**Hand-over after the customer visit: six-axis depalletizing robot arm with vacuum gripper**

The customer unloads mixed pallets by hand and can't staff the job. He wants a floor-mounted arm that takes cartons off the stack, shows their labels to a scanner and sets them on a conveyor. We expect to sell 300 a year.

**The work**
- Cartons are 480 x 480 x 145 mm, 8 kg, and stand tight together. The gripper must stay within the carton's outline. Some lids have hand holes.
- Payload is 20 kg at the tool flange, gripper included.
- Carton centres lie up to 1,350 mm from the axis on which the arm turns. Layer tops lie 300 to 1,100 mm above the arm's floor. The gripper points straight down for picking.
- Stack and conveyor are up to 180° apart. One carton every 8 s.
- Each carton is tipped 30° toward the scanner.

**The site**
- The plinth is 500 mm square, with four M16 anchors on a 324 mm square. Cable connections may overhang it.
- The arm may weigh 270 kg at most.
- Cardboard dust and splashes: IP54.
- Supply is 380 V three-phase, 6 kVA, and air at 6 bar through an 8 mm hose.
- Our control cabinet stands alongside. Its cables end in two size 10B heavy-duty connectors, one with 18 poles and earth, one with 42 and earth.

**Other demands**
- The tool flange follows ISO 9409-1-50-4-M6.
- The customer will move arms to welding cells later. Each carries his wire feeder from the start, unwired: 3 kg, foot 96 x 125 mm, four M6 on 78 x 107 mm.
- The arm mustn't sink when power fails, and must know its position after a weekend without power.
- If the control fails, the waist, shoulder and elbow must be stopped mechanically, at full load and speed.
- Worn cables must be replaceable with the arm standing on its plinth.

---

**What the stack asks of the arm**

The gripper and flange put the wrist centre 229 mm above the carton. The far top pick is therefore at 1,350 mm radius and 1,329 mm height. The hardest static case is the arm stretched out level with 20 kg. The hardest shock is a runaway into an end stop.

**Design decisions**

1. **Shoulder 200 mm ahead of the waist axis, 490 mm up.** The lower arm spans 730 mm between its axes. The wrist centre lies 790 mm ahead of the elbow and 230 mm above it, so 823 mm away. Together they reach 1,553 mm from the shoulder. The far top pick needs √(1,150² + 839²) = 1,424 mm. With the shoulder on the waist axis it would need 1,589 mm and fail.

2. **Elbow motor at the elbow.** A push rod from the turret would keep that drive low, but limit elbow travel. The drive weighs about 10.8 kg and costs 10.8 x 9.81 x 0.73 = 77 N m at the shoulder. I accept that for 110° up and 75° down.

3. **No balancer.** The 20 kg alone asks 20 x 9.81 x 1.673 = 328 N m of the shoulder. With the links I estimate 980 N m, against 1,180 rated. A spring would add a wearing part for torque that the motor already has.

4. **Cycloidal reducers at waist, shoulder and elbow, strain-wave units in the wrist.** The large reducers' own main bearings carry the links. The strain-wave units are short and light. Rated torque is motor torque x ratio x 0.85 or 0.75, or the reducer's limit if lower.

| Axis | Motor, ratio | Rated / peak, N m | Demand |
|---|---|---|---|
| Waist | 3 kW, 161 | 1,225 / 3,060 | acceleration only |
| Shoulder | 3 kW, 145.6 | 1,180 / 3,060 | about 980, estimate |
| Elbow | 1.2 kW, 126 | 409 / 1,029 | about 400, estimate |
| Roll, pitch | 400 W, 80 | 76 / 178 | about 34 at either, from gripper and carton held out level with the wrist: (6 kg x 0.18 m + 8 kg x 0.30 m) x 9.81 |
| Tool | 200 W, 50 | 24 / 56 | turns the 0.37 kg m² of gripper and carton at 65 rad/s², its rotor not counted |

   At 20 kg, pitch holds a centre of gravity up to 76 / (20 x 9.81) = 0.39 m from its axis, less what the wrist's own weight takes. With the arm stretched out, the elbow sets a tighter limit.

5. **Iron below, aluminium above.** Base and turret are grey iron, which is stiff and whose weight the shoulder doesn't lift. Lower arm, elbow housing, forearm and wrist are A356-T6. The elbow has about 10 N m in hand, which 2.5 kg at 0.4 m uses up. An iron forearm, 2.7 times as heavy, would exceed it.

6. **Steel rings under the output screws.** An M12 head bears on 111 mm². At 65 kN that is 585 MPa, and A356-T6 yields at 180. A 6 mm ring spreads it to about 130 MPa. The shoulder joint then holds 8 x 65 kN x 0.15 x 68 mm = 5.3 kN m by friction. Rings also lie in the elbow, forearm hub and wrist.

7. **Belts for roll and pitch.** A motor straight on the pitch reducer would end at least 191 mm from the forearm's middle, where the side cover ends at 109. So it lies inside the forearm and drives a 1:1 belt over 355 mm centres. The roll motor lies beside its hollow reducer, which leaves a 24 mm passage for the wrist's lines.

8. **Lines that bend or twist over a length.**
   - Ten lines roll round the waist pedestal in a 54 mm energy chain. Its bend radius is 88.5 mm, and the chain allows 75.
   - Six go on through the lower arm to a junction plate at the elbow, where each has its own coupling. The harness is changed in two lengths.
   - A rotary union at the flange keeps air and signals from winding up as the tool turns.
   - A 160 x 180 mm window in the base gives access to the chain with the turret in place.

9. **Stops in polyurethane.** With full load at 110, 140 and 134°/s I estimate 345 J at the waist, 470 J at the shoulder and 107 J at the elbow. The buffers take 355, 490 and 115 J. That is too thin for stops that guard people, so full speed is a tenth lower, at 99, 126 and 121°/s, in a limit that the servo drivers hold themselves: 0.9² leaves 279, 381 and 87 J. A motor that a failed control keeps driving still adds to the blow, at the waist up to 3,060 N m x 0.13 rad = about 400 J, so a runaway arm could break through. Both connectors are full, so a limit switch ahead of each buffer must break that motor's brake circuit in the arm, and a relay in the cabinet then cuts the motor, as the brake current fails. The 2° now free ahead of the waist's buffer pass in 20 ms, so the switches must stand further in and shorten the travel. Their places, cams and wiring, and the travel that their delay costs, have still to be worked out; the model has no switches yet, and still has the full travel. The waist's steel block and dog sit in a slot and a pocket, so the castings take the thrust, and the screws only hold against tipping.

10. **Brakes and remembered position.** Every motor has a spring-applied brake and an absolute encoder. Two lithium cells on a hatch of the connector plate are to keep the turn counts, each with its own diode, so one can be changed at a time. The model has their bare board, but no cells, holders or diodes yet.

11. **A 290 x 210 mm gripper with 35 cups.** Each 36 mm cup holds 1,018 mm² x 0.06 MPa = 61 N. With a quarter of them over holes, 26 still hold about 1,590 N at that vacuum. Check valves limit the leak. A few large cups would lose more of their hold to one hand hole.

**How the pieces are made at 300 a year**

- *Hollow links, base, turret and belt cover:* sand cast, with cores where needed, 3 mm stock on the seats, 1.5° general draft. Bearing and reducer seats are then machined.
- *Plates, guides, rings and caps:* laser cut, then folded, rolled, drilled or tapped as needed.
- *Roll shaft and stub axle:* C45, turned, with ground bearing seats. *Tool flange:* turned 42CrMo4.
- *Pulleys:* turned aluminium with milled teeth.
- *Forearm side covers, gripper top plate and vacuum chamber:* milled from aluminium plate. *Stop block and dog:* milled from C45 bar.
- *Cable tube:* sawn from drawn aluminium tube. *Battery board:* FR4 circuit board.
- *Junction cover:* moulded ABS. *Lead stand:* sintered nylon.
- *Gaskets:* laser-cut foam, 1 mm on machined or sheet faces, 5 mm on cast ones.
- *Bought:* motors, reducers, bearings, belts, seals, chain, connectors, buffers, rotary union, ejectors, cups and feeder.

**Order of assembly and service**

1. Fit glide tape, chain shelf and waist reducer to the base, then lower the turret on.
2. Pass the chain in through the window. Fit the waist motor and the shoulder drive.
3. Bolt on the lower arm through its lower pocket.
4. Build the elbow housing with its elbow and roll drives, and bolt it to the arm through the upper pocket.
5. Add the forearm, wrist housing, pitch drive, tool drive and flange.
6. Lay in and plug the harness, then close the covers on their gaskets.
7. Fit connector plate, waist stop, feeder and gripper. Grease, and set each axis to zero with a gauge in its pair of 4 mm holes.

**Check against the brief**

| Target | Verdict |
|---|---|
| 20 kg at the flange | Not shown yet: by estimate the static torque suffices with the load's centre at the flange, but the elbow has only about 2% in hand, so with the tool pointing outward 50 mm further is its limit. Its 400 N m must be worked out from weighed parts before release; above 409 it needs a lighter forearm or a larger drive. To be tested |
| 1,350 mm radius, tops at 300 to 1,100 mm | Met: 1,507 mm radius at the top layer |
| Gripper within the carton | Met: 290 x 210 mm; its line loop ends 206 mm from the centre, the carton at 240 |
| Hand holes in lids | To be tested |
| 180° between stations | Met: 310° of travel, 130° more than needed, which leaves room for point 9's switches |
| 8 s a carton | To be tested; two 180° swings take 3.6 s at 99°/s, without ramps |
| 30° tip | Met: roll ±180°, pitch ±115° |
| Plinth and anchors | Met: foot 430 mm square, holes on 324 |
| 270 kg | Estimated 236 kg; to be weighed |
| IP54 | Sealed for it; to be tested |
| 6 kVA | Open: the motors add up to 8.2 kW, and the drivers limit only each motor's own current. The cabinet needs a limit on all six together, and the 8 s cycle must be worked out under it; then to be tested |
| Air hose, cabinet connectors, tool flange, feeder | Met: 8 mm push-in fitting; two size 10B, with 18 and 42 poles and earth; four M6 on a 50 mm circle; four M6 on 78 x 107 mm under a 96 x 125 mm foot |
| No sinking, position kept | Brakes fitted, but their holding torque has still to be specified: at least 980 / 145.6 = 6.7 N m at the shoulder's motor, 400 / 126 = 3.2 at the elbow's and 34 / 80 = 0.43 at roll's and pitch's. The cells' circuit has to be added to the board; both to be tested |
| Mechanical stops | Not met until point 9's switches are in, then to be tested; at 99°/s the waist's buffer has an estimated 27% in hand, and its blow falls from 5.4 kN m at full stroke to about 5.4 x √(279 / 355) = 4.8, where friction in the reducer's output joint holds 5.3; a motor that drives on could overload both |
| Cable change on the plinth | To be tested; the shoulder motor's leads are clipped under the turret, 60 mm above the window, and if a key can't reach the clips' screws from there, the clips must move |

**Trade-offs that I accept:** the roll belt can only be changed after the wrist's lines are drawn out of the hollow shaft. The feeder is dead weight in carton work. The wrist is sealed no better than the rest, so it isn't fit for washing down.

design.py (build123d, millimetres) builds the pieces and their assembly, and ends with product, the parts list, where each made piece names the folder of its shop programs. Part 1 of 6:

FILE: design.py
"""Six-axis depalletizing arm, 20 kg, with a vacuum gripper. Each link is drawn in its own frame: X forward, Y to its left, Z up."""
import math
from bisect import bisect
from collections import namedtuple
from functools import cache
from itertools import accumulate

from build123d import *


SHOULDER_X, SHOULDER_Z = 200, 490
ARM_LENGTH = 730
ROLL_Z = 230  # the roll axis above the elbow axis
WRIST_X = 790  # the wrist centre ahead of the elbow axis
FLANGE_X = 120  # the tool flange ahead of the wrist centre
WAIST_ANGLE, ELBOW_ANGLE = 90, 15
PITCH_ANGLE = 90 - ELBOW_ANGLE  # the gripper hangs level

# ---- Shop figures
STOCK, DRAFT, PRINT = 3, 1.5, 25  # machining stock, draft and core print of the castings
PLAY, GEAR_PLAY, SLIDE = 0.04, 0.02, 0.02  # on a pilot, on one that centres an input gear, and in a hub or ring that slides on
DOWEL_FLOAT = 1  # to either side of a dowel along its slot
RUNNING_GAP = 2  # from the end of a reducer's case to the faced rim that turns against it
TIGHT, SEAT_TIGHT = 0.02, 0.025  # a bearing on its shaft, m5, and in its housing, N7
PITCH = {3: 0.5, 4: 0.7, 5: 0.8, 6: 1, 8: 1.25, 10: 1.5, 12: 1.75}
TAP_DRILL = {3: 2.5, 4: 3.3, 5: 4.2, 6: 5, 8: 6.8, 10: 8.5, 12: 10.2}
CLEAR = {3: 3.4, 4: 4.5, 5: 5.5, 6: 6.6, 8: 9, 10: 11, 12: 13.5, 16: 18}
HEAD = {3: 5.5, 4: 7, 5: 8.5, 6: 10, 8: 13, 10: 16, 12: 18}
HEX_KEY = {3: 2.5, 4: 3, 5: 4, 6: 5, 8: 6, 10: 8, 12: 10}
COUNTERBORE = {4: 8, 5: 10, 6: 11, 8: 15, 10: 18, 12: 20}
DRILL_POINT, JIG_POINT = 140, 118
GASKET_T, GASKET_GAP = 1, 0.7  # closed-cell foam under every cover, free and squeezed
THICK_GASKET_T, THICK_GASKET_GAP = 5, 3.4  # on a face that is left as cast
ZERO_D, ZERO_DEPTH = 4, 5  # a two-pin gauge drops into the pair of holes across a joint when that axis is at zero

# ---- Bought drives
Motor = namedtuple("Motor", "square corner length brake cap cap_d pilot pilot_h circle screw flange shaft shaft_l key sockets")
POWER_PLUG, SIGNAL_PLUG, STRAIGHT_PLUG_L, SHORT_PLUG_L = 26, 19, 42, 30  # M23 and M15 plugs, across their barrels
TO_SHAFT, TO_SIDE = (0, 0, 1), (0, 1, 0)  # a socket is (plug, behind the flange, to the side, the way that its lead leaves)
BIG_MOTOR = Motor(130, 165, 212, 50, 30, 104, 110, 5, 145, 8, 12, 22, 55, 6, ((POWER_PLUG, 150, 18, TO_SHAFT), (SIGNAL_PLUG, 197, -18, TO_SHAFT)))  # 3 kW
ELBOW_MOTOR = Motor(96, 132, 134, 34, 20, 84, 95, 3, 115, 8, 10, 19, 40, 6, ((POWER_PLUG, 97, 0, TO_SIDE),))  # 1.2 kW
WRIST_MOTOR = Motor(60, 80, 118, 30, 22, 56, 50, 3, 70, 5, 7, 14, 30, 5, ((SIGNAL_PLUG, 107, 0, TO_SHAFT),))  # 400 W
TOOL_MOTOR = Motor(60, 80, 97, 30, 18, 50, 50, 3, 70, 5, 7, 11, 25, 4, ((SIGNAL_PLUG, 63, 0, TO_SHAFT),))  # 200 W
Cycloid = namedtuple("Cycloid", "d flange spigot spigot_l case_h output height circle count screw out_circle out_count out_screw dowel hub seal")
BIG_CYCLOID = Cycloid(221, 18, 186, 30, 42, 160, 50, 204, 16, 10, 136, 8, 12, 10, 40, 55)  # RV-125N size
ELBOW_CYCLOID = Cycloid(159, 14, 124, 26, 29, 106, 36, 143, 16, 6, 84, 8, 10, 6, 32, 47)  # RV-42N size
Wave = namedtuple("Wave", "d flange spigot spigot_l output height circle count screw out_circle out_count out_screw")
# Roll and pitch: size 25 of the full-length, high-torque type at 80:1, which bears 82 N m rated, 113 on average, 178 repeated peak and 332 once
ROLL_WAVE = Wave(110, 10, 90, 34, 82, 40, 100, 12, 4, 68, 8, 6)  # hollow unit
PITCH_WAVE = Wave(110, 10, 86, 12, 68, 20, 98, 8, 5, 50, 10, 5)  # sealed unit with an input shaft, 52 long with its rear cover and nose
PITCH_WAVE_REAR = [(70, 9), (40, 13)]  # cover and nose, which hold the input shaft's two bearings and its seal
PITCH_DOWEL = (4, 12)  # ISO 2338 h8: it slides through the wrist's slot into the output, and the load ring shuts it in
TOOL_WAVE = Wave(93, 8, 68, 13, 60, 17, 82, 8, 5, 44, 8, 4)  # size 20, with a motor flange
TOOL_WAVE_REAR, END_WASHER, END_FLOAT = 28, (4.3, 12, 1), 0.5
ROLL_INPUT_D, ROLL_INPUT_BORE, PITCH_INPUT_D = 38, 29, 14
Bearing = namedtuple("Bearing", "bore outside width")
ROLL_BEARING, PITCH_BEARING = Bearing(55, 90, 18), Bearing(60, 78, 10)  # 6011 and 6812
SEAL_W, CORD, GLAND_DEPTH, GLAND_W = 7, 2, 1.55, 2.7  # lip seals; O-rings and their grooves
SEAL_OVERSIZE, WAY_RING_R, SEAL_WASHER_T = 0.2, 4.5, 1
GREASE_INLET = {BIG_CYCLOID: (35, 0), ELBOW_CYCLOID: (21, 0)}  # in the lower arm's hubs; the outlets are over the motors, on the other side of the gears
WAIST_RATIO, SHOULDER_RATIO, ELBOW_RATIO, WRIST_RATIO, TOOL_RATIO = 161, 145.6, 126, 80, 50

# ---- Steel rings that spread the preload of an output's screws over the aluminium (A356-T6, yield 180 MPa)
LoadRing = namedtuple("LoadRing", "outside bore t")
SHOULDER_RING, ELBOW_RING, HUB_RING, PITCH_RING = LoadRing(157, 108, 6), LoadRing(101, 62, 6), LoadRing(51, 30, 4), LoadRing(59, 38, 2)

# ---- End stops of waist, shoulder and elbow
# Polyurethane of 90 Shore A takes 3.5 J a cm3 at half its height. With 20 kg at full speed and reach, rotors counted:
# the waist brings 279 J, and a pad takes 355 J at 24 kN: 5400 N m on its reducer, which bears 6125 once, 3700 N m of tilt on the shoulder's, and 860 N m on the forearm's hub;
# the shoulder brings 381 J, and a buffer takes 490 J at 26 kN: 4200 N m on its reducer and 60 MPa in the turret, while its brake takes the arm's weight; the elbow brings 87 J, and a buffer takes 115 J.
Buffer = namedtuple("Buffer", "d h stud thread")
SHOULDER_BUFFER, ELBOW_BUFFER = Buffer(50, 75, 10, 18), Buffer(40, 28, 8, 13)
SHOULDER_TILT = 7  # the shoulder's buffers stand square to the lug at half their stroke
PAD_W, PAD_H, PAD_L, PAD_FLOOR = 44, 42, 60, 7  # the waist's buffers
SHOULDER_RANGE, ELBOW_RANGE, OVERRUN = (-65, 140), (-110, 75), 3  # from the upright pose; a buffer is met that far past the range
WAIST_RANGE, WAIST_OVERRUN = 155, 2

# ---- Belts: HTD 5M, 9 wide
BELT_PITCH, BELT_W, BELT_T, PITCH_LINE = 5, 9, 1.7, 0.57
ROLL_TEETH, PITCH_TEETH = 40, 36  # both belts run 1:1
ROLL_CENTRES, PITCH_CENTRES = 107.5, 355  # belts of 415 and 890
PULLEY_W, PULLEY_FLANGE, PULLEY_RIM = 15, 2, 3
DISH_W, DISH_D, DISH_HUB, DISH_HUB_D = 13, 44, 11, 54  # the pitch reducer's pulley reaches back over its nose, so that the belt pulls over the outer input bearing
GROOVE_R, GROOVE_DEPTH, GROOVE_FLARE, GROOVE_TIP = 1.6, 2.2, 6, 0.5  # the H5M groove of ISO 13050
MOTOR_PLATE_T, SLOT_TRAVEL = 5, 3
KEY_W, KEY_RISE, SET_SCREW, SET_SCREW_L = 5, 2, 3, 6  # on the wrist's motors and reducers

# ---- Base
FOOT, FOOT_R, FOOT_H, FOOT_WAIST = 430, 65, 18, 8
ANCHOR_SQUARE, FOOT_HOLE, FLOOR_DOWEL, DOWEL_BOSS = 324, (115, 187), 12, (32, 5)
DRUM_R, DRUM_H, DRUM_WALL, DRUM_LEAN = 194, 260, 9, 1.2
V_RING_R, V_RING_SEAT, WAIST_ZERO, DRUM_ZERO_Z = 191, 6, -29, 244
PEDESTAL_R, PEDESTAL_HOLLOW, WAIST_SEAT, WAIST_DRAINS, WELL_FLOOR = 116, 213, 258, 120, 14
BOX_W, BOX_LOW, BOX_TOP, BOX_X, BOX_SLOPE, BOX_WALL = 206, 30, 162, -305, 11, 9
WINDOW_W, WINDOW_H, PLATE_W, PLATE_H, PLATE_T = 174, 92, 198, 124, 4
PLATE_SCREWS = [(u, v) for u in (-90, 0, 90) for v in (-54, 54)]
CONNECTORS, CONNECTOR_SCREWS, CONNECTOR_CUTOUT = [(10, 0), (68, 0)], (32, 83), (35, 62)
AIR_INLET, EARTH_STUD, EARTH_STUD_L = (-66, -38), (-36, -37), 12
BASE_EARTH, BASE_EARTH_DEPTH = (35, -34), 50
BOARD_AT, BOARD_W, BOARD_H, BOARD_T, BOARD_SCREWS = (-52, 13), 58, 62, 1.6, (50, 54)
HATCH_W, HATCH_H, HATCH_T, HATCH_SCREWS = 66, 84, 4, [(0, -37), (0, 37)]
BASE_DRAIN, DRAIN_GROOVE = (-170, 0), (70, 18, 3)
STANDOFF, STANDOFF_D, BOARD_HOLE, BOARD_PLUG = 10, 4.2, 3.2, (23, 0)
CELL_X, CELL_Y, CELL_PEG, CELL_PEG_D = 9.2, 26, (6, 23.24), 2.64  # two AA holders, Keystone 2460
STOP_PAD_W, STOP_PAD_X, STOP_PAD_Z, STOP_SLOT, KEY_PLAY = 100, -221, 206, 20, 0.1
STOP_W, STOP_H, STOP_HEAD, STOP_R, STOP_Z, STOP_GRIP = 44, 87, 20, 11, 208, 21
STOP_SCREWS = [(0, -11), (0, -31)]

# ---- Turret
RIM_R, RIM_Z, RIM_H, DISC_R, DISC_Z, TURRET_WALL = 202, 263, 29, 150, 313, 10
DOME_R, DOME_LEFT, DOME_ROUND, SHOULDER_SEAT = 145, 52, 42, -62
RECESS_R, WELL, WELL_R, WELL_PAD = 96, 154, 30, 120
EYE_THREAD = 24  # an eye bolt DIN 580 M12, with its shank of 20.5, seats on its collar
WAIST_FACE = WAIST_SEAT + BIG_CYCLOID.height
WELL_Z, SHOULDER_MOTOR_Y = 342, -4  # the motors' flanges
WAIST_GREASE_R, SHOULDER_GREASE_R, WELL_DRAINS = 71, 77, 176
WAIST_WAYS = [(-WAIST_GREASE_R, -10), (-WAIST_GREASE_R, 10)]  # grease in and out, in the open back of the well
MOTOR_LEADS_D, WAIST_LEADS_AT, SHOULDER_LEADS_AT, SHOULDER_LEADS_SLANT = 24, (-107, 14), (212, 28, 381), 35
MOTOR_LINES = {"power": (10, -4.7, -3.5), "encoder": (7, 6.2, 5)}  # diameter, and place in their seal and in a clip
# Seats of the shoulder's buffers: the far corners of each buttress, seen from the side
BUTTRESSES, BUTTRESS_Y = ([(-26, 300), (84, 300)], [(96, 345), (96, 295), (180, 291)]), -134
# The rim of the well, seen from the side, on the right and on the left
WELL_RIMS = ([(-115, 384), (-60, 385), (-20, 409, 40), (47, 411, 20), (66, 432), (80, 446)], [(-115, 384), (-80, 385, 15), (-58, 420), (-20, 476, 100), (20, 509, 100), (50, 525), (80, 560)])
# Rows of a flowing body: station, from and to across it, from and to along the mould's pull, widest line, fullness of either side
TURRET_ROWS = [(296, -150, 172, -138, 146, 0, 2.3, 2.2), (340, -128, 226, -116, 130, 10, 2.6, 2.2), (400, -98, 278, -88, 113, 20, 3, 2.2), (470, -54, 288, -68, 99, 40, 3.2, 2.2),
               (540, 12, 278, -53, 80, 95, 3.2, 2.2), (590, 72, 250, -42, 57, 142, 3, 2.3), (619, 135, 230, -22, 28, 184, 2.4, 2.2)]
HOOD = [(-146, 44), (-262, 44), (-262, -44), (-222, -118), (-146, -118)]  # junction box, seen from above
HOOD_Z, HOOD_TOP, HOOD_WALL, LID_T, HOOD_OUTLET = 266, 323, 12, 2, (-184, 297)
HOOD_DRAIN, HOOD_CLIP_Y = (-232, 0), -58
LID_SCREWS = [(-152, 38), (-254, 38), (-254, -42), (-217, -112), (-152, -112)]
LUG_W, LUG_X, LUG_L, LUG_H = 96, 220, 64, 38
DOG_X, DOG_ENDS, DOG_H, DOG_GRIP, DOG_SCREWS = 234, (212, 248), 52, 32, [(0, -10), (0, 10)]
DOG_TENON, DOG_POCKET = (24, 36, 7), 6
RIM_BOSS_X, RIM_BOSS_Y, RIM_BOSS_Z = (-45, 20), 207, 279
ZERO_PAD, RIM_ZERO_R = [(193.5, 56, 22), (192.5, 76, 21), (165, 124, 19)], 205  # face, distance to the right, height

# ---- Cable guides
GUIDE_W, GUIDE_T, GUIDE_TOE, GUIDE_LEG, GUIDE_SCREWS, GUIDE_HOLE = 50, 3, 9, 17, 18, 38
GUIDE_SLIT = 12  # the lines are laid in one by one, with their plugs on
SHORT_GUIDE, TALL_GUIDE = 30, 62  # the eye above the foot
BUSH_L, BUSH_FLANGE, BUSH_COLLAR, BAND_W, BAND_T = 14, 44, 37, 9, 0.7

# ---- Lines, and what holds them
ENTRY_L, LINE_GRIP = 10, 0.4  # every hole in a seal, bush or insert is that much under its line, and the webs between them are 2.5 or more
TRUNK_HOLE, CASE_PASS_D, TOOL_OUTLET_D, LEAD_HOLE_D = 40, 30, 22, 20
TRUNK_LINES = {"elbow": (11, 180), "roll": (9, 248), "tool": (9, 311), "gripper": (5, 3), "air": (8, 52), "pitch": (9, 112)}  # diameter, and angle in the bundle
TRUNK_R, RISER_R = 11, 8.7  # the lines' ring where each has its hole, and where they touch
WRIST_LINES = {"tool": (9, 0), "gripper": (5, 90), "pitch": (9, 180), "air": (8, 270)}
WRIST_SEAL_R, WRIST_LINES_R, GRIPPER_LINES = 7.9, 6.1, {"gripper": 5.3, "air": -3.7}  # how far each lies from the middle of its bundle
CLIP_W, CLIP_T, RISER_CLIP, LEAD_CLIP, WRIST_CLIP = 12, 1.5, 28, 17, 18
LEAD_CLIP_R, LEAD_CLIP_Z, LEAD_CLIP_ANGLES, WRIST_CLIP_X = 151, 289, (262, 310), 534
STAND_D, STAND_FOOT, STAND_SCREWS, STAND_H, STAND_COLLAR, TIE_W = 42, 3, [(0, -16.5), (0, 16.5)], 39, 13, 3.6
# The junction plate in the elbow's side box: its face, and each line's socket and the way that its plug looks
JUNCTION_Y, JUNCTION_T, JUNCTION_SCREWS = -122, 3, [(180, 184), (242, 177), (228, 281)]
JUNCTIONS = {"elbow": (218, 188, 145), "roll": (254, 203, 167), "pitch": (258, 231, 185), "tool": (245, 258, 200), "air": (214, 267, 215), "gripper": (187, 266, 232)}
SOCKET_H, SOCKET_THREAD, SOCKET_NOSE, SENSOR_PLUG = 7, 16, 12, 15

# ---- The waist's energy chain
# Its ring radius, its ends' angles on base and turret, the heights of its two runs, and the angle at which it turns up when the waist is at zero
LOOP_R, LOOP_FIXED, LOOP_MOVING, LOOP_LOW, LOOP_HIGH, LOOP_NOSE = 152, 254, 232, 44, 221, 343
CHAIN_D, END_D, END_L, INSERT_D = 54, 56, 24, 48
FIXED_PAD_R, FIXED_SCREWS, MOVING_BOSS_R, MOVING_SCREWS, MOVING_SEAT_Z = 123, [(0, 40), (0, 56)], 164, [(-7, 0), (7, 0)], 301
# Diameter of each line in the chain, its radius, and its angle from outward toward the inside of the bend
LOOP_LINES = {"tool": (9, 0, 0), "pitch": (9, 16, 0), "air": (8, 16, 40), "gripper": (5, 16, 73), "waist power": (10, 16, 109), "waist encoder": (7, 16, 149),
              "shoulder encoder": (7, 16, 183), "shoulder power": (10, 16, 223), "roll": (9, 16, 268), "elbow": (11, 16, 314)}
# The shelf carries the upper run wherever the bend never comes, which leaves 280 of it free at most
SHELF_Z, SHELF_W, SHELF_T, SHELF_ENDS, SHELF_SCREWS, SHELF_RAMP = 190, 58, 3, (120, 250), (128, 185, 242), (18, 20)
FILM_T, FILM_Z = 0.5, (22, 252)
# The service window in the drum. With the waist at 40 degrees both ends of the chain stand behind it.
SERVICE_AT, SERVICE_W, SERVICE_H, SERVICE_Z, SERVICE_LAP, SERVICE_T = 270, 160, 180, 139, 18, 2

# Where each lead is wired: the power (0) or the signal (1) connector, and the place on its back
LEAD_ENDS = {"elbow": (0, 7, -1), "roll": (0, 7, -14), "tool": (0, -7, -1), "pitch": (0, 7, 12), "waist power": (0, -7, 12), "shoulder power": (0, -7, -14),
             "waist encoder": (1, -8, 12), "shoulder encoder": (1, -8, 0), "gripper": (1, 8, 12)}

# ---- Lower arm
SHOULDER_FACE = SHOULDER_SEAT - BIG_CYCLOID.height
ELBOW_SEAT = -70
ELBOW_FACE = ELBOW_SEAT - ELBOW_CYCLOID.height
ARM_FOOT_R, ARM_HEAD_R, ARM_WALL = 114, 84, 10
FOOT_HUB_R, HEAD_HUB_R, FOOT_FLOOR, HEAD_FLOOR = 125, 92, -142, -130
FOOT_GRIP, HEAD_GRIP, FOOT_GUIDE_Z, HEAD_GUIDE_Z = 20, 17, 98, -69
ARM_ROWS = [(0, 132, 222, -ARM_FOOT_R, ARM_FOOT_R, 168, 5, 3), (80, 139, 246, -111, 108, 174, 5, 2.7), (160, 146, 260, -108, 99, 180, 5, 2.5), (260, 151, 265, -105, 86, 184, 5, 2.4),
            (400, 152, 254, -101, 72, 182, 5, 2.4), (540, 142, 230, -93, 70, 170, 5, 2.5), (640, 120, 198, -88, 82, 150, 5, 2.8), (ARM_LENGTH, 98, 164, -ARM_HEAD_R, ARM_HEAD_R, 124, 5, 3.4)]
FOOT_POCKET, HEAD_POCKET, POCKET_RIM = (81, 128, 30), (60, -92, 30), (62, -101, 30)  # radius at the axis, place and radius of the tip
TIE_PADS, INNER_PADS = [(244, 264), (584, 217)], [(290, 152), (490, 146)]
# A stop lug: its rear and front faces, its reach toward the next link, its outer radius, and where the buffers meet it
Lug = namedtuple("Lug", "rear front y r buffer_y buffer_r")
SHOULDER_LUG, ELBOW_LUG = Lug(-22, 46, -82, 180, -108, 158), Lug(-20, 17, -76, 136, -97, 115)
REAR_LUG_X, REAR_LUG_TOP, REAR_LUG = -112, 21, (46, 32)  # behind the head, for the buffer of the elbow's upward limit
LUG_BLEND, PAD_THREADS = 46, 34
CREASE, CREASE_R, CREASE_DEPTH = [(60, 630), (37, 592), (6, 525), (-23, 445), (-47, 364), (-66, 290), (-76, 240)], 3, 1.5

# ---- Elbow housing
KNUCKLE_R, KNUCKLE_LEFT, KNUCKLE_RECESS_R, ELBOW_MOTOR_Y, ELBOW_GREASE_R = 92, 24, 71, -18, 56
BARREL_R, BARREL_REAR, BARREL_FRONT, HOUSING_WALL = 74, 124, 294, 7
ROLL_SEAT, ROLL_LEAD_X, ROLL_LEAD_DROP, ELBOW_LEAD_AT = 138, 176, 42.5, (76, 27, 90)
ELBOW_STOP_BACK, ELBOW_STOP_Y, ELBOW_ZERO = (126, 72), -118, 110  # the cast stop on the neck that both buffers meet, and the zero mark's angle
NECK_RIB, NECK_BOSS = [(12, 101), (64, 115)], (203, 97, -68)
NECK_ANGLE, SPARE_PAD = 48, (144, 72)
NECK_ROWS = [(10, -78, 82, -58, 17, 0, 4, 4), (90, -58, 96, -59, 26, 22, 4, 4), (140, -20, 104, -60, 32, 42, 4, 4), (190, -6, 106, -60, 36, 50, 4, 4), (250, -30, 98, -58, 40, 36, 4, 4), (318, -28, 66, -44, 36, 18, 3.5, 3.5)]
SIDE_BOX_X, SIDE_BOX_Z, SIDE_BOX_L, SIDE_BOX_H, SIDE_BOX_R, SIDE_BOX_Y = 216, 227, 144, 138, 32, -168
SIDE_BOX_SCREWS, SIDE_BOX_INLET, SIDE_BOX_SPOTS = (114, 108), (-141, 227), [(198, -108), (252, -108)]
SPOTS_Z = 299
ROOF_PAD = 18  # the roof under the accessory threads, which are blind
GREY_COVER_H, GREY_COVER_WALL, GREY_COVER_R, GREY_COVER_LEAN = 22, 3, 6, 10.5
GATE_LAND = (10, 2.5)  # on the grey cover's underside, clear of its gasket: the mould's gate is cut off flush with it
CASE_WALL, CASE_END, CASE_LOBE_Y, CASE_LOBE_R, CASE_PASS_Y = 12, 48, -66, 30, -72
CASE_SCREWS = [(-30, 60), (-30, -60), (36, 61), (36, -61), (118, 43), (118, -43)]
ROLL_PLATE_SCREWS = [(66, 24), (66, -24), (94, 40), (94, -40)]
BELT_COVER_H, BELT_COVER_DOME, BELT_COVER_WALL = 38, 72, 4
FEEDER_X, FEEDER_Z, FEEDER_PAD, FEEDER_SCREWS = 186, 312, (96, -69, 56), [(x, y) for x in (-39, 39) for y in (-60, 47)]

# ---- Roll shaft
ROLL_FACE = ROLL_SEAT + ROLL_WAVE.height
SHAFT_END, SHAFT_BORE, SHAFT_FLANGE, SHAFT_CIRCLE, SHAFT_DOWEL = 300, 24, 8, 41, 4
ROLL_BEARING_X = BARREL_FRONT - SEAL_W - 1 - ROLL_BEARING.width
SHAFT_PILOT, TUBE_D, TUBE_WALL, TUBE_REAR, TUBE_GRIP = 40, 26, 1, 88, 24

# ---- Forearm, with Z from the roll axis
HUB_R, HUB_REAR, HUB_FRONT, HUB_SEAT, HUB_SEAT_D, HUB_BORE = 74, 296, 362, 314, 52, 30
END_CAP_D, END_CAP_T, END_CAP_X, END_OPENING, END_CAP_CIRCLE = 72, 2, 365, 54, 64  # the cap over the hub's screws
FORE_Y, FORK_Y, LOBE_R, FORE_WALL = 98, 52, 70, 7
FORE_TOP = [(352, 117), (560, 114), (772, 67)]
FORE_BOTTOM = [(322, 5), (560, 2), (740, -46)]
FORE_HEEL = (320, 66)
NOTCH_X, TUNNEL_R, PITCH_SEAT, PLATE_SEAT = 582, 38, 63, 66
COVER_T, COVER_ROUND, COVER_POCKET, CAP_R, CAP_T, CAP_CIRCLE, CAP_OPENING = 10, 8, 6, 57, 3, 100, 84
COVER_GRIP, BELT_COVER_GRIP, GREY_COVER_GRIP = 6, 30, 4
COVER_SCREWS = [(368, 108), (560, 105), (735, 69), (733, -33), (530, 15), (380, 18)]
TIP_SCREW, COVER_BOSS, TIP_BOSS = (WRIST_X + 63.5, 0), 16, 12
PITCH_MOTOR_Z = 77
PITCH_MOTOR_X = WRIST_X - math.sqrt(PITCH_CENTRES**2 - PITCH_MOTOR_Z**2)
PITCH_PLATE, PITCH_PLATE_SCREWS = (112, 62), (92, 36)
BULKHEAD_HOLES = [(375, 75), (520, 75)]  # the forearm is screwed down through them for machining
STUB_D, STUB_BORE, STUB_FLANGE, STUB_FLANGE_T, STUB_CIRCLE, STUB_FLOAT = 66, 46, 90, 6, 78, 0.5
TOOL_OUTLET_DROP, COVER_WAY = 16, (70, 44, WRIST_X - 60, -4)  # the gripper's lines leave through the left cap, beside the pitch axis
TOOL_LOOP = 100  # how far their loop to the swivel stands out from the forearm's side

# ---- Wrist, with X from the wrist centre
WRIST_R, WRIST_Y, WRIST_WALL, NOSE_R, NOSE_X, TOOL_SEAT = 60, 48, 6, 51, 94, 91
PITCH_FACE, PITCH_GRIP = PITCH_WAVE.height - PITCH_SEAT, 5
MOTOR_POCKET, MOTOR_POCKET_END, WRIST_DATUM, STAY_X = 63, 38, 20, 84
TOOL_FACE = TOOL_SEAT + TOOL_WAVE.height
# The tool flange is ISO 9409-1-50-4-M6
ISO_CIRCLE, ISO_RIM, ISO_RECESS, ISO_DEPTH, ISO_PIN = 50, 63, 31.5, 6, 6
TOOL_PIN_L, PIN_LAND, PIN_ACROSS = 30, 1.5, 4.5  # the tool's pin is a diamond pin where it stands in the flange
FLANGE_D, FLANGE_GRIP, FLANGE_BORE = 72, 6, 16

# ---- Gripper, with Z up from the tool flange
ADAPTER_D, ADAPTER_H, ADAPTER_SPIGOT = 92, 18, 4
SWIVEL_CORE, SWIVEL_TOP, SWIVEL_PORT_Z, STAY_T = 66, 5.5, -6, 3
SWIVEL_OUTLETS, OUTLET_HOLE = {"air": (-24, 0), "gripper": (0, -24)}, 10
GRIP_L, GRIP_W, GRIP_R, TOP_T, TOP_SLOT = 290, 210, 6, 8, (72, 22, 76)
EJECTOR_L, EJECTOR_H, EJECTOR_TOP_SCREWS, EJECTOR_LOW_SCREWS = 46, 44, 160, 120
AIR_PORT_Y, SIGNAL_PORT_Y, PORT_DROP, PORT_RING_R = 72, 81, 24, 10.5
EJECTOR_X = (GRIP_L - EJECTOR_L) / 2
CHAMBER_T, CHAMBER_DEPTH, CHAMBER_RIM, VACUUM_PORT, SUCTION_T = 12, 6, 15, 16, 8
ROOM_R, CORD_INSET, CORD_GROOVE, SCREW_INSET = 12, 11.5, 2.5, 6  # every screw stands outside the cord
EDGE_SCREWS = [(x, way * (GRIP_W / 2 - SCREW_INSET)) for x in (-105, -35, 35, 105) for way in (-1, 1)]
FOOT_SCREW_X, FOOT_THREAD, TOP_THREAD = GRIP_L / 2 - SCREW_INSET, 12, 14  # of the ejectors
CUP_D, CUP_H, CUP_COLUMNS, CUP_ROWS, CUP_PITCH = 36, 19, 7, 5, 40
CARTON, CARTON_H = 480, 145


# ---------------------------------------------------------------- Drawing aids
def facing(origin, out, across=None):
    """The plane of a face that looks toward out. Its x is the piece's X, or Y on a face that looks along X."""
    return Plane(origin, x_dir=across or ((0, 1, 0) if out[0] else (1, 0, 0)), z_dir=out)


UP, DOWN, LEFT, RIGHT, FORWARD, BACK = (0, 0, 1), (0, 0, -1), (0, 1, 0), (0, -1, 0), (1, 0, 0), (-1, 0, 0)
ON_FACE = (Align.CENTER, Align.CENTER, Align.MIN)


def polar(r, angle):
    return r * math.cos(math.radians(angle)), r * math.sin(math.radians(angle))


def circle_of(d, count, start=None):
    """Holes on a pitch circle; they straddle the x axis unless the first one's angle is given."""
    return [polar(d / 2, (180 / count if start is None else start) + k * 360 / count) for k in range(count)]


def corners(w, h, x=0, y=0):
    return [(x + i * w / 2, y + j * h / 2) for i in (-1, 1) for j in (-1, 1)]


def lean(height, angle=DRAFT):
    return abs(height) * math.tan(math.radians(angle))


def polygon(points):
    """A sketch through (x, y) or (x, y, radius of that corner)."""
    with BuildSketch() as sketch:
        Polygon(*[p[:2] for p in points], align=None)
        for p in points:
            if len(p) > 2:
                fillet(sketch.vertices().sort_by_distance((*p[:2], 0))[0], p[2])
    face = sketch.sketch.face()
    return face if face.normal_at().Z > 0 else -face


def round_box(w, h, r, x=0, y=0):
    with BuildSketch() as sketch:
        with Locations((x, y)):
            RectangleRounded(w, h, r)
    return sketch.sketch.face()


def wrap(*discs):
    """The outline of a band round discs (x, y, r), which are listed anticlockwise."""
    leaves = [math.degrees(math.atan2(b[1] - a[1], b[0] - a[0]) - math.acos((a[2] - b[2]) / math.dist(a[:2], b[:2]))) for a, b in zip(discs, discs[1:] + discs[:1])]
    on = lambda disc, angle: Vector(disc[:2]) + Vector(polar(disc[2], angle))
    edges = []
    for k, disc in enumerate(discs):
        start, end = leaves[k - 1], leaves[k]
        edges.append(Edge.make_three_point_arc(on(disc, start), on(disc, start + (end - start) % 360 / 2), on(disc, end)))
        edges.append(Edge.make_line(on(disc, end), on(discs[(k + 1) % len(discs)], end)))
    return Face(Wire(edges))


def disc(d, x=0, y=0):
    return Pos(x, y) * Face(Wire.make_circle(d / 2))


def grown(face, by):
    face = Face(face.outer_wire().offset_2d(by)) if by else face
    return face if face.normal_at().Z > 0 else -face


def spin(on, profile, mode=Mode.ADD):
    """Revolves (radius, height) or (radius, height, fillet) about the normal of a plane."""
    revolve(Plane(on.origin, x_dir=on.x_dir, z_dir=-on.y_dir) * polygon(profile), Axis(on.origin, on.z_dir), mode=mode)


def rod(on, d, low, high, at=((0, 0),), mode=Mode.ADD):
    """Cylinders along the normal of a plane, from one height to another."""
    with Locations(*[on.location * Pos(x, y, low) for x, y in at]):
        Cylinder(d / 2, high - low, align=ON_FACE, mode=mode)


def prism(on, face, low, high, mode=Mode.ADD):
    extrude(on.offset(low) * face, high - low, dir=on.z_dir, mode=mode)


def taper(on, *levels, mode=Mode.ADD):
    """A drafted body through (height, outline)."""
    add(Solid.make_loft([(on.offset(z) * face).outer_wire() for z, face in levels], ruled=True), mode=mode)


def lens(on, w, h, r, below, above, x=0, y=0, angle=2 * DRAFT, mode=Mode.ADD):
    """A rounded block with draft to both sides of the mould's parting."""
    level = lambda z: (z, round_box(w - 2 * lean(z, angle), h - 2 * lean(z, angle), r, x, y))
    taper(on, *[level(z) for z in sorted({below, 0, above})], mode=mode)


def ridge(x, way, half, low, high):
    """Takes off what lies beyond a face across X, so that it has draft from the parting at y = 0."""
    prism(Plane.XY, polygon([(x, -half), (x + way * lean(half, 1.1), 0), (x, half), (x + way * 20, half), (x + way * 20, -half)]), low, high, Mode.SUBTRACT)


def section(x, y0, y1, z0, z1, widest, n0, n1):
    """The outline of a casting across X. It parts at z = 0 and leans in from there; n: 2 an ellipse, 5 nearly square."""
    edges = []
    for high in (z1, z0):
        fine = []
        for k in range(401):
            cos, sin = math.cos(k * math.pi / 400), math.sin(k * math.pi / 400) if k < 400 else 0
            half, n = (y1 - widest, n1) if cos > 0 else (widest - y0, n0)
            rise = sin ** (2 / n)
            fine.append(Vector(x, widest + math.copysign((half - lean(high, 2) * rise) * abs(cos) ** (2 / n), cos), high * rise))
        run = [0, *accumulate((b - a).length for a, b in zip(fine, fine[1:]))]
        spots = [(bisect(run, s := run[-1] * k / 14) - 1, s) for k in range(1, 14)]
        points = [fine[0], *(fine[i] + (fine[i + 1] - fine[i]) * ((s - run[i]) / (run[i + 1] - run[i])) for i, s in spots), fine[-1]]
        ways = [Vector(0, -lean(high, 2), way * high).normalized() * (run[-1] / 14) for way in (1, -1)]
        edges.append(Edge.make_spline(points, ways, parameters=list(range(15)), scale=False))
    return Wire(edges)


def even(rows, count):
    """Rows at even steps, on curves that pass through the given ones and never overshoot them."""
    steps = [math.hypot(b[0] - a[0], max(abs(v - u) for u, v in zip(a[1:5], b[1:5]))) for a, b in zip(rows, rows[1:])]
    rates = [[(v - u) / h for u, v in zip(a, b)] for a, b, h in zip(rows, rows[1:], steps)]
    slopes = [rates[0], *([2 * p * q / (p + q) if p * q > 0 else 0 for p, q in zip(a, b)] for a, b in zip(rates, rates[1:])), rates[-1]]
    out = []
    for i in range(count):
        s, k = i * sum(steps) / (count - 1), 0
        while k < len(steps) - 1 and s > steps[k]:
            s, k = s - steps[k], k + 1
        t, h = s / steps[k], steps[k]
        out.append([(1 + 2 * t) * (1 - t) ** 2 * a + t * (1 - t) ** 2 * h * p + t * t * (3 - 2 * t) * b + t * t * (t - 1) * h * q for a, b, p, q in zip(rows[k], rows[k + 1], slopes[k], slopes[k + 1])])
    return out


def inside(rows, wall):
    return [(x, y0 + wall, y1 - wall, z0 + wall, z1 - wall, *rest) for x, y0, y1, z0, z1, *rest in rows]


def flowing(rows, at, count=14):
    return Solid.make_loft([at * section(*row) for row in even(rows, count)])


# ---------------------------------------------------------------- Machined features. Each lies under a plane that looks toward the tool.
# A round seat; cored: what is open before; stock: metal above the plane; lead: chamfer at its mouth; fit: finished to H7
Bore = namedtuple("Bore", "what on d depth cored stock lead fit", defaults=(0, 0, 0, False))
# A face or pocket within an outline; open: the cutter may run out over the outline
Flat = namedtuple("Flat", "what on outline depth stock open", defaults=(0, STOCK, True))
# A slot with round ends, along the plane's x
Slot = namedtuple("Slot", "what on at length width depth")
# Holes; kind: drill, flat (a flat bottom), tap, ream or sink; above: metal over the plane; point: of the drill
Holes = namedtuple("Holes", "what on at kind d depth above point", defaults=(0, DRILL_POINT))


def pilot_of(holes):
    """Size and depth of the drill that goes before a tap or reamer."""
    if holes.kind == "tap":
        return TAP_DRILL[holes.d], holes.depth + 2 * PITCH[holes.d]
    return (holes.d - 0.2, holes.depth + (0.5 if holes.point == JIG_POINT else 1)) if holes.kind == "ream" else (holes.d, holes.depth)


def point_of(d, angle=DRILL_POINT):
    return d / 2 / math.tan(math.radians(angle / 2))


def hole_profile(holes):
    r, (pilot, deep) = holes.d / 2, pilot_of(holes)
    if holes.kind == "sink":
        return [(0, 0), (r, 0), (0, -r)]
    wall = [(0, holes.above), (r, holes.above), (r, -holes.depth)]
    if holes.kind == "flat":
        return [*wall, (0, -holes.depth)]
    return [*wall, *([(pilot / 2, -holes.depth), (pilot / 2, -deep)] if pilot < holes.d else []), (0, -deep - point_of(pilot, holes.point))]


def slot_outline(slot):
    (x, y), half = slot.at, (slot.length - slot.width) / 2
    return wrap((x - half, y, slot.width / 2), (x + half, y, slot.width / 2))


def machine(cuts):
    """Takes the features out of the piece that is being built."""
    for cut in cuts:
        if isinstance(cut, Bore):
            r = cut.d / 2
            mouth = [(r + cut.lead, 0), (r, -cut.lead)] if cut.lead else [(r, cut.stock)]
            spin(cut.on, [(0, cut.stock), *mouth, (r, -cut.depth), (0, -cut.depth)], Mode.SUBTRACT)
        elif isinstance(cut, Flat):
            prism(cut.on, cut.outline, -cut.depth, cut.stock, Mode.SUBTRACT)
        elif isinstance(cut, Slot):
            prism(cut.on, slot_outline(cut), -cut.depth, 0, Mode.SUBTRACT)
        else:
            hole = Solid.revolve(Plane.XZ * polygon(hole_profile(cut)), 360, Axis.Z)
            add([hole.moved(cut.on.location * Pos(x, y)) for x, y in cut.at], mode=Mode.SUBTRACT)


# ---------------------------------------------------------------- Planes
ORIGIN = (0, 0, 0)
SIDE = facing(ORIGIN, RIGHT)  # seen from the right: x forward, y up
ALONG = facing(ORIGIN, FORWARD)  # seen from the front: x to the left, y up
BOX_FACE = Plane((BOX_X - lean((BOX_TOP - BOX_LOW) / 2, BOX_SLOPE), 0, (BOX_TOP + BOX_LOW) / 2), x_dir=RIGHT, z_dir=(-polar(1, BOX_SLOPE)[0], 0, polar(1, BOX_SLOPE)[1]))
STOP_FACE = facing((STOP_PAD_X + STOP_SLOT, 0, STOP_Z), BACK, RIGHT)
BASE_EARTH_FACE = BOX_FACE.offset(-BASE_EARTH_DEPTH).shift_origin(BOX_FACE.from_local_coords((*BASE_EARTH, -BASE_EARTH_DEPTH)))
WAIST_UNIT = facing((0, 0, WAIST_SEAT), UP)
WAIST_MOTOR = facing((0, 0, WELL_Z), DOWN, BACK)
SHOULDER = facing((SHOULDER_X, 0, SHOULDER_Z), LEFT)
SHOULDER_UNIT = facing((SHOULDER_X, SHOULDER_SEAT, SHOULDER_Z), RIGHT)
SHOULDER_MOTOR = facing((SHOULDER_X, SHOULDER_MOTOR_Y, SHOULDER_Z), RIGHT, DOWN)
RIM_GUIDE = facing((RIM_BOSS_X[0], -RIM_BOSS_Y, RIM_BOSS_Z), RIGHT, DOWN)
ALONG_ARM = Plane(ORIGIN, x_dir=UP, z_dir=FORWARD)
ARM_FOOT, ARM_HEAD = facing(ORIGIN, LEFT), facing((0, 0, ARM_LENGTH), LEFT)
FOOT_GUIDE = facing((0, FOOT_FLOOR - 12, FOOT_GUIDE_Z), RIGHT)
HEAD_GUIDE = facing((0, HEAD_FLOOR - 6, ARM_LENGTH + HEAD_GUIDE_Z), RIGHT, BACK)
POCKET_MOUTH = Plane((0, -ARM_ROWS[-1][2], ARM_LENGTH), x_dir=FORWARD, z_dir=(0, *polar(1, 160)))  # lies on the arm's outer face
KNUCKLE = facing(ORIGIN, LEFT)
ELBOW_UNIT = facing((0, ELBOW_SEAT, 0), RIGHT)
ELBOW_DRIVE = facing((0, ELBOW_MOTOR_Y, 0), RIGHT)
NECK = Plane(ORIGIN, x_dir=(polar(1, NECK_ANGLE)[0], 0, polar(1, NECK_ANGLE)[1]), z_dir=LEFT)
ROLL_AXIS = facing((0, 0, ROLL_Z), FORWARD)
CASE_FACE = facing((BARREL_REAR, 0, ROLL_Z), BACK)
ROLL_MOTOR = facing((BARREL_REAR, ROLL_CENTRES, ROLL_Z), BACK, DOWN)
GREY_FACE = facing((SIDE_BOX_X, SIDE_BOX_Y, SIDE_BOX_Z), RIGHT)
FEEDER_FACE = facing((FEEDER_X, 0, FEEDER_Z), UP)
FORK = facing((WRIST_X, 0, 0), LEFT)
PITCH_UNIT = facing((WRIST_X, -PITCH_SEAT, 0), LEFT)
PITCH_MOTOR = facing((PITCH_MOTOR_X, -PLATE_SEAT, PITCH_MOTOR_Z), RIGHT, BACK)
TOOL_UNIT = ALONG.offset(TOOL_SEAT)
TOOL_DRIVE = TOOL_UNIT.offset(-TOOL_WAVE_REAR)
ROLL_UNIT = ROLL_AXIS.offset(ROLL_SEAT)
FIXED_PAD = Plane((*polar(FIXED_PAD_R, LOOP_FIXED), LOOP_LOW), x_dir=(*polar(1, LOOP_FIXED + 90), 0), z_dir=(*polar(1, LOOP_FIXED), 0))
MOVING_BOSS = facing((*polar(MOVING_BOSS_R, LOOP_MOVING), RIM_Z), DOWN, (*polar(1, LOOP_MOVING), 0))
MOVING_SEAT = facing((*polar(MOVING_BOSS_R, LOOP_MOVING), MOVING_SEAT_Z), UP, (*polar(1, LOOP_MOVING), 0))
SERVICE_R = DRUM_R + lean(DRUM_H + STOCK - SERVICE_Z, DRUM_LEAN)
SERVICE = Plane((*polar(SERVICE_R, SERVICE_AT), SERVICE_Z), x_dir=(*polar(1, SERVICE_AT + 90), 0), z_dir=(*polar(1, SERVICE_AT), lean(1, DRUM_LEAN)))  # touches the drum in the middle of the window
CASE_PASS = CASE_FACE.shift_origin((BARREL_REAR, CASE_PASS_Y, ROLL_Z))
HOOD_SIDE = facing((HOOD_OUTLET[0], HOOD[3][1] + 1, HOOD_OUTLET[1]), RIGHT)
WAIST_LEADS = facing((*WAIST_LEADS_AT, WELL_Z - 2), UP, RIGHT)
SHOULDER_LEADS = Plane(SHOULDER_LEADS_AT, x_dir=BACK, z_dir=(0, *polar(1, SHOULDER_LEADS_SLANT)))
TURRET_EARTH = facing((RIM_BOSS_X[1], -RIM_BOSS_Y, RIM_BOSS_Z), RIGHT, UP)
ARM_EARTH = facing((0, SHOULDER_FACE - FOOT_GRIP, 0), RIGHT, DOWN)
JUNCTION = SIDE.offset(-JUNCTION_Y)
STAY_FACE = facing((STAY_X, 0, -NOSE_R), DOWN)
ROLL_LEAD_HOLE, ELBOW_LEAD_HOLE = facing((ROLL_LEAD_X, BARREL_R - 4, ROLL_Z - ROLL_LEAD_DROP), LEFT), facing(ELBOW_LEAD_AT, LEFT)


def turned_round(on):
    """The same plane, looking the other way."""
    return Plane(on.origin, x_dir=on.x_dir, z_dir=-on.z_dir)


def flipped(points):
    return [(x, -y) for x, y in points]


def clip_eye(d):
    """The middle of a P-clip's loop, from its screw's seat: along x, and up."""
    return d / 2 + CLIP_T + 7, d / 2 + CLIP_T


def chain_pin(angle, z, turn):
    """A plane across the waist's chain: x outward, y toward the inside of the bend, z toward the fixed end."""
    out, along = Vector(polar(1, angle)), Vector(polar(1, angle + 90))
    return Plane(out * LOOP_R + Vector(0, 0, z), x_dir=out, z_dir=-along * polar(1, turn)[0] - Vector(UP) * polar(1, turn)[1])


HOOD_CLIP = facing((HOOD_OUTLET[0] - clip_eye(RISER_CLIP)[0], HOOD_CLIP_Y, HOOD_OUTLET[1] - clip_eye(RISER_CLIP)[1]), UP)
DISH_CLIPS = [facing((*polar(LEAD_CLIP_R, angle), LEAD_CLIP_Z), DOWN, (*polar(-1, angle), 0)) for angle in LEAD_CLIP_ANGLES]
FORE_CLIP = facing((WRIST_CLIP_X, WRIST_MOTOR.sockets[0][1] - PLATE_SEAT - WRIST_CLIP / 4 - CLIP_T, PITCH_MOTOR_Z + clip_eye(WRIST_CLIP)[0]), LEFT, DOWN)


# ---------------------------------------------------------------- Features that the joints share
def case_holes(unit):
    return circle_of(unit.circle, unit.count)


def output_holes(unit):
    return circle_of(unit.out_circle, unit.out_count)


def motor_holes(motor):
    return circle_of(motor.circle, 4)


def reducer_seat(on, unit, cored):
    return [Bore("reducer pilot", on, unit.spigot, unit.spigot_l + 1, cored, lead=1, fit=True),
            Holes("reducer screws", on, case_holes(unit), "tap", unit.screw, 2 * unit.screw + 1)]


def motor_seat(on, motor, unit, thread=16):
    pilot = motor.pilot_h + 1
    return [Bore("motor pilot", on, motor.pilot, pilot, unit.hub - 6, lead=0.5, fit=True),
            Bore("shaft seal", on.offset(-pilot), unit.seal, SEAL_W, unit.hub - 6, lead=0.5, fit=True),
            Holes("motor screws", on, motor_holes(motor), "tap", motor.screw, thread)]


def gear_way(on, unit, depth):
    """It is bored in one clamping with the reducer's pilot, and the motor's pilot is cut concentric with it within 0.01."""
    return Bore("way for the input gear", on, unit.hub + 3, depth, unit.hub - 6, 2, fit=True)


def rim_of(unit):
    """How far a link's pilot reaches over a reducer's output."""
    return unit.height - unit.case_h - RUNNING_GAP


def dowel_slot(on, circle, dowel, depth):
    """A pilot centres the link; its dowel only sets the angle, in a slot that points at the axis"""
    return Slot("slot of the output dowel", on, (circle / 2, 0), dowel + 2 * DOWEL_FLOAT, dowel + SLIDE, depth)


def output_seat(on, unit):
    """Where a link lies on a reducer's output"""
    rim = on.offset(rim_of(unit))
    return [Bore("rim round the output", rim, unit.spigot + 6, 0, unit.output - 10, STOCK + 2), Bore("output pilot", rim, unit.output, rim_of(unit), lead=1, fit=True),
            dowel_slot(on, unit.out_circle, unit.dowel, unit.dowel + 1)]


def bolt_holes(on, at, screw, grip, above):
    """Counterbored holes; the heads bear on the plane."""
    return [Holes("counterbores", on.offset(above), at, "flat", COUNTERBORE[screw], above), Holes("bolt holes", on, at, "drill", CLEAR[screw], grip + 1)]


def zero_mark(origin, out):
    """One hole of the pair by which an axis is mastered."""
    return Holes("zero mark", Plane(origin, z_dir=out), [(0, 0)], "ream", ZERO_D, ZERO_DEPTH, point=JIG_POINT)


def elbow_zero(r, y, z):
    u, v = polar(1, ELBOW_ZERO)
    return zero_mark((r * u, y, z + r * v), (u, 0, v))


def earth_point(on, stock):
    """A bare face and a thread for an earth lead."""
    return [Holes("earth face", on.offset(stock), [(0, 0)], "flat", 20, stock), Holes("earth screw", on, [(0, 0)], "tap", 5, 10)]


def clip_seat(on):
    return [Holes("clip seat", on.offset(STOCK), [(0, 0)], "flat", 20, STOCK), Holes("clip screw", on, [(0, 0)], "tap", 5, 10)]


def lug_angles(lug):
    """Where the rear and the front face of a lug stand, if they point at its axis."""
    return [math.degrees(math.atan2(x, lug.buffer_r)) for x in (lug.rear, lug.front)]


def stop_face(arm, lug_face, buffer):
    """The face that lies a buffer's height from a lug's face when the lower arm stands at that place. It looks back at the lug, and has the casting's draft."""
    on, (level, rise) = Plane(arm * lug_face.location).offset(buffer.h), polar(1, DRAFT)
    return Plane(on.origin, x_dir=on.z_dir.cross(Vector(LEFT)), z_dir=Vector(RIGHT) * rise - on.z_dir * level)


def buttress(faces, buffer, far, end):
    """A cast stop behind those faces: it runs to its far corners, and from the parting to y = end."""
    near = [face.from_local_coords((way * (buffer.d / 2 + 3), 0, 0)) for face in faces for way in (1, -1)]
    points, level = [(p.X, p.Z) for p in near] + far, faces[0].origin.Y
    mid = [sum(c) / len(points) for c in zip(*points)]
    points.sort(key=lambda p: math.atan2(p[1] - mid[1], p[0] - mid[0]))
    outline = lambda y: grown(grown(polygon(points), -3), 3 + math.copysign(lean(y - level), y - level))
    taper(SIDE, (0, outline(0)), (-end, outline(end)))


def buffer_threads(faces, buffer):
    return [Holes("buffer thread", on, [(0, 0)], "tap", buffer.stud, buffer.thread) for on in faces]


# ---------------------------------------------------------------- Base
def foot_outline(less=0):
    with BuildSketch() as sketch:
        RectangleRounded(FOOT - 2 * less, FOOT - 2 * less, FOOT_R - less)
        with PolarLocations(FOOT / 2 - FOOT_WAIST + FOOT, 4):
            Circle(FOOT + less, mode=Mode.SUBTRACT)
    return sketch.sketch.face()


def box_level(z, less=0, behind=0):
    """The connector box at that height."""
    x = BOX_X - STOCK - lean(BOX_TOP - z, BOX_SLOPE) + behind
    return z, round_box(-150 - x, BOX_W + 2 * lean(BOX_TOP - z) - 2 * less, 5, (x - 150) / 2)

@cache
def base_skin():
    with BuildPart() as part:
        taper(Plane.XY, (-STOCK, foot_outline()), (FOOT_H - 2, foot_outline(0.6)), (FOOT_H, foot_outline(2.6)))
        skirt = DRUM_R + lean(DRUM_H + STOCK - FOOT_H - 7, DRUM_LEAN)
        spin(Plane.XY, [(0, 0), (skirt + 4, 0), (skirt + 3.6, FOOT_H + 1), (skirt, FOOT_H + 7, 10), (DRUM_R, DRUM_H + STOCK), (0, DRUM_H + STOCK)])
        taper(Plane.XY, box_level(BOX_LOW), box_level(BOX_TOP - 3), box_level(BOX_TOP, 3))
        pad = lambda z, more: (z, round_box(36 + more, STOP_PAD_W + 2 * more, 5, STOP_PAD_X + 18 - more / 2))
        taper(Plane.XY, pad(BOX_TOP - 5, 2), pad(STOP_PAD_Z, 0))
        with Locations(*[(x, y, FOOT_H - 1) for x, y in corners(2 * FOOT_HOLE[0], 2 * FOOT_HOLE[1])]):
            Cone(DOWEL_BOSS[0] / 2, DOWEL_BOSS[0] / 2 - 2, DOWEL_BOSS[1] + 1, align=ON_FACE)
    return part.part


# The walls of the cable well, from floor to top, as (radius, height)
PEDESTAL_WALL, WELL_WALL = [(PEDESTAL_R + 4, WELL_FLOOR), (PEDESTAL_R, WAIST_SEAT + STOCK)], [(DRUM_R - DRUM_WALL + 4, WELL_FLOOR), (DRUM_R - DRUM_WALL, DRUM_H - 1)]


def shelf_screws():
    return [polar(LOOP_R, angle) for angle in SHELF_SCREWS]


def service_angle(lap):
    """Half the angle of the service window, and of that much more."""
    return math.degrees(math.asin(SERVICE_W / 2 / SERVICE_R) + lap / SERVICE_R)


def service_spots():
    """The screws round the service window, as (angle, height)."""
    angle, v = service_angle(SERVICE_LAP - 8), SERVICE_H / 2 + SERVICE_LAP - 8
    return [(i * angle, j * v) for i in (-1, 0, 1) for j in (-1, 0, 1) if i or j]


def service_screws(height):
    """Their places, that far off the drum."""
    return [Pos(0, v, -SERVICE_R) * Rot(0, angle, 0) * Pos(0, 0, SERVICE_R + height) for angle, v in service_spots()]


@cache
def base_room():
    """The cable well round the pedestal, the reducer's room and the inside of the connector box"""
    with BuildPart() as part:
        cored, top = BIG_CYCLOID.spigot / 2 - STOCK, DRUM_H + STOCK
        spin(Plane.XY, [(0, PEDESTAL_HOLLOW + 11), (cored, PEDESTAL_HOLLOW + 11, 3), (cored, WAIST_SEAT + STOCK), PEDESTAL_WALL[1], (*PEDESTAL_WALL[0], 6),
                        (*WELL_WALL[0], 6), WELL_WALL[1], (DRUM_R - DRUM_WALL - 1, top + PRINT), (0, top + PRINT)])
        taper(Plane.XY, box_level(BOX_LOW + BOX_WALL, BOX_WALL, 17), box_level(BOX_TOP - BOX_WALL, BOX_WALL, 17))
        prism(BOX_FACE, round_box(WINDOW_W, WINDOW_H, 4), -20, PRINT)
        prism(BASE_EARTH_FACE, wrap((0, 0, 8), (0, -20, 8)), -16, 2, Mode.SUBTRACT)
        for angle in SHELF_SCREWS:  # lugs of the chain's shelf
            prism(Plane.XY.offset(SHELF_Z - SHELF_T), wrap((*polar(PEDESTAL_R - 4, angle), 8), (*polar(LOOP_R, angle), 8)), -13, -3, Mode.SUBTRACT)
        rod(Plane.XY.offset(SHELF_Z - SHELF_T), 14, -4, 2, shelf_screws(), Mode.SUBTRACT)
        prism(FIXED_PAD, wrap(*[(x, y, 10) for x, y in FIXED_SCREWS]), -8, 0, Mode.SUBTRACT)
        with BuildPart():
            prism(SERVICE, round_box(SERVICE_W, SERVICE_H, 12), LOOP_R - SERVICE_R, 1)
            add(base_skin(), mode=Mode.INTERSECT)
    return part.part


@cache
def pedestal_room():
    with BuildPart() as part:
        spin(Plane.XY, [(0, -PRINT), (PEDESTAL_R - 6, -PRINT), (PEDESTAL_R - 5, -STOCK), (PEDESTAL_R - 9, PEDESTAL_HOLLOW, 10), (0, PEDESTAL_HOLLOW)])
    return part.part


def drain_cuts():
    """For emptying the reducer at an overhaul, in the roof of the pedestal's hollow."""
    return [Holes("grease outlets", facing((0, 0, PEDESTAL_HOLLOW), DOWN), circle_of(WAIST_DRAINS, 4), "tap", 6, 14)]


def base_cuts():
    sole, top, shelf = facing(ORIGIN, DOWN), Plane.XY.offset(FOOT_H), Plane.XY.offset(SHELF_Z - SHELF_T)
    (near, far), (length, width, deep) = FOOT_HOLE, DRAIN_GROOVE
    return [Flat("sole", sole, foot_outline(-1), stock=STOCK + 1),
            Holes("anchor holes", sole, corners(ANCHOR_SQUARE, ANCHOR_SQUARE), "drill", CLEAR[16], FOOT_H + 1),
            Holes("floor dowels", sole, corners(2 * near, 2 * far), "ream", FLOOR_DOWEL, FOOT_H + DOWEL_BOSS[1] + 1),
            Holes("levelling screws", sole, corners(2 * far, 2 * near), "tap", 12, FOOT_H + 4),
            Holes("shelf seats", shelf.offset(STOCK), shelf_screws(), "flat", 20, STOCK), Holes("shelf screws", shelf, shelf_screws(), "tap", 4, 8),
            Flat("drain groove", sole, round_box(length, width, width / 2 - 0.5, BASE_DRAIN[0] + (width - length) / 2), deep, 0, False),
            Holes("drain of the well", sole, [BASE_DRAIN], "drill", 8, WELL_FLOOR + 1),
            Bore("top of the drum", Plane.XY.offset(DRUM_H), 2 * DRUM_R + 4, 0, 2 * (DRUM_R - DRUM_WALL) - 4, STOCK + 1),
            Bore("top of the pedestal", WAIST_UNIT, 2 * PEDESTAL_R + 4, 0, BIG_CYCLOID.spigot - 10, STOCK + 1),
            *reducer_seat(WAIST_UNIT, BIG_CYCLOID, BIG_CYCLOID.spigot - 2 * STOCK),
            Holes("spot faces", top, corners(ANCHOR_SQUARE, ANCHOR_SQUARE), "flat", 32, 2, 2),
            Flat("slot of the stop block", STOP_FACE, round_box(STOP_W + KEY_PLAY, STOP_H - 20, STOP_R - 0.5, 0, -10 - KEY_PLAY), stock=STOP_SLOT + 2, open=False),
            Holes("stop screws", STOP_FACE, STOP_SCREWS, "tap", 10, 18),
            Flat("connector face", BOX_FACE, round_box(BOX_W + 10, PLATE_H + 14, 2), stock=STOCK + 1),
            Holes("plate screws", BOX_FACE, PLATE_SCREWS, "tap", 5, 9), *earth_point(BASE_EARTH_FACE, STOCK)]


def base_holes():
    """Those that point at the waist's axis."""
    return [zero_mark((*polar(DRUM_R + 0.5, WAIST_ZERO), DRUM_ZERO_Z), (*polar(1, WAIST_ZERO), 0)), Holes("chain end screws", FIXED_PAD, FIXED_SCREWS, "tap", 5, 9),
            *[Holes("service cover screw", Plane(SERVICE.location * place), [(0, 0)], "tap", 5, DRUM_WALL + 4, 0.5) for place in service_screws(0.3)]]


def make_base():
    with BuildPart() as part:
        add(base_skin())
        add([base_room(), pedestal_room()], mode=Mode.SUBTRACT)
        machine(base_cuts() + drain_cuts() + base_holes())
        spin(Plane.XY.offset(DRUM_H), [(V_RING_R, 0), (V_RING_R, -V_RING_SEAT), (RIM_R, -V_RING_SEAT), (RIM_R, 0)], Mode.SUBTRACT)  # seat of the V-ring
    return part.part


# ---------------------------------------------------------------- Turret
def hood_levels(wall, low, high):
    """The junction box at the back of the turret, with draft to both sides."""
    levels, front = [], HOOD[0][0] - wall
    for y, rear in ((HOOD[1][1] - wall, HOOD[1][0]), (0, HOOD[1][0]), (HOOD[2][1] + wall / 4, HOOD[2][0]), (HOOD[3][1] + wall, HOOD[3][0] - wall / 2)):
        less = lean(y, 1.1)
        levels.append((-y, round_box(front - rear - wall - 2 * less, high - low - 2 * less, 3, (front + rear + wall) / 2, (low + high) / 2)))
    return levels


UPWARD = Plane(ORIGIN, x_dir=UP, z_dir=LEFT)
SHOULDER_STOPS = [stop_face(Pos(SHOULDER.origin) * Rot(0, limit + way * OVERRUN + angle, 0) * Pos(0, SHOULDER_LUG.buffer_y, SHOULDER_LUG.buffer_r) * Rot(0, way * SHOULDER_TILT, 0),
                            facing((way * lean(SHOULDER_BUFFER.d / 2, SHOULDER_TILT), 0, 0), (way, 0, 0)), SHOULDER_BUFFER) for limit, way, angle in zip(SHOULDER_RANGE, (-1, 1), lug_angles(SHOULDER_LUG))]


def over_well_rims(wall=0, mode=Mode.ADD):
    """What is cut off the neck above the rim of the waist motor's well, and a wall more."""
    top = SHOULDER_Z + DOME_R
    for rim, way in zip(WELL_RIMS, (1, -1)):
        prism(SIDE, grown(polygon([*rim, (rim[-1][0], top), (rim[0][0], top)]), wall), *sorted((0, way * DISC_R)), mode)
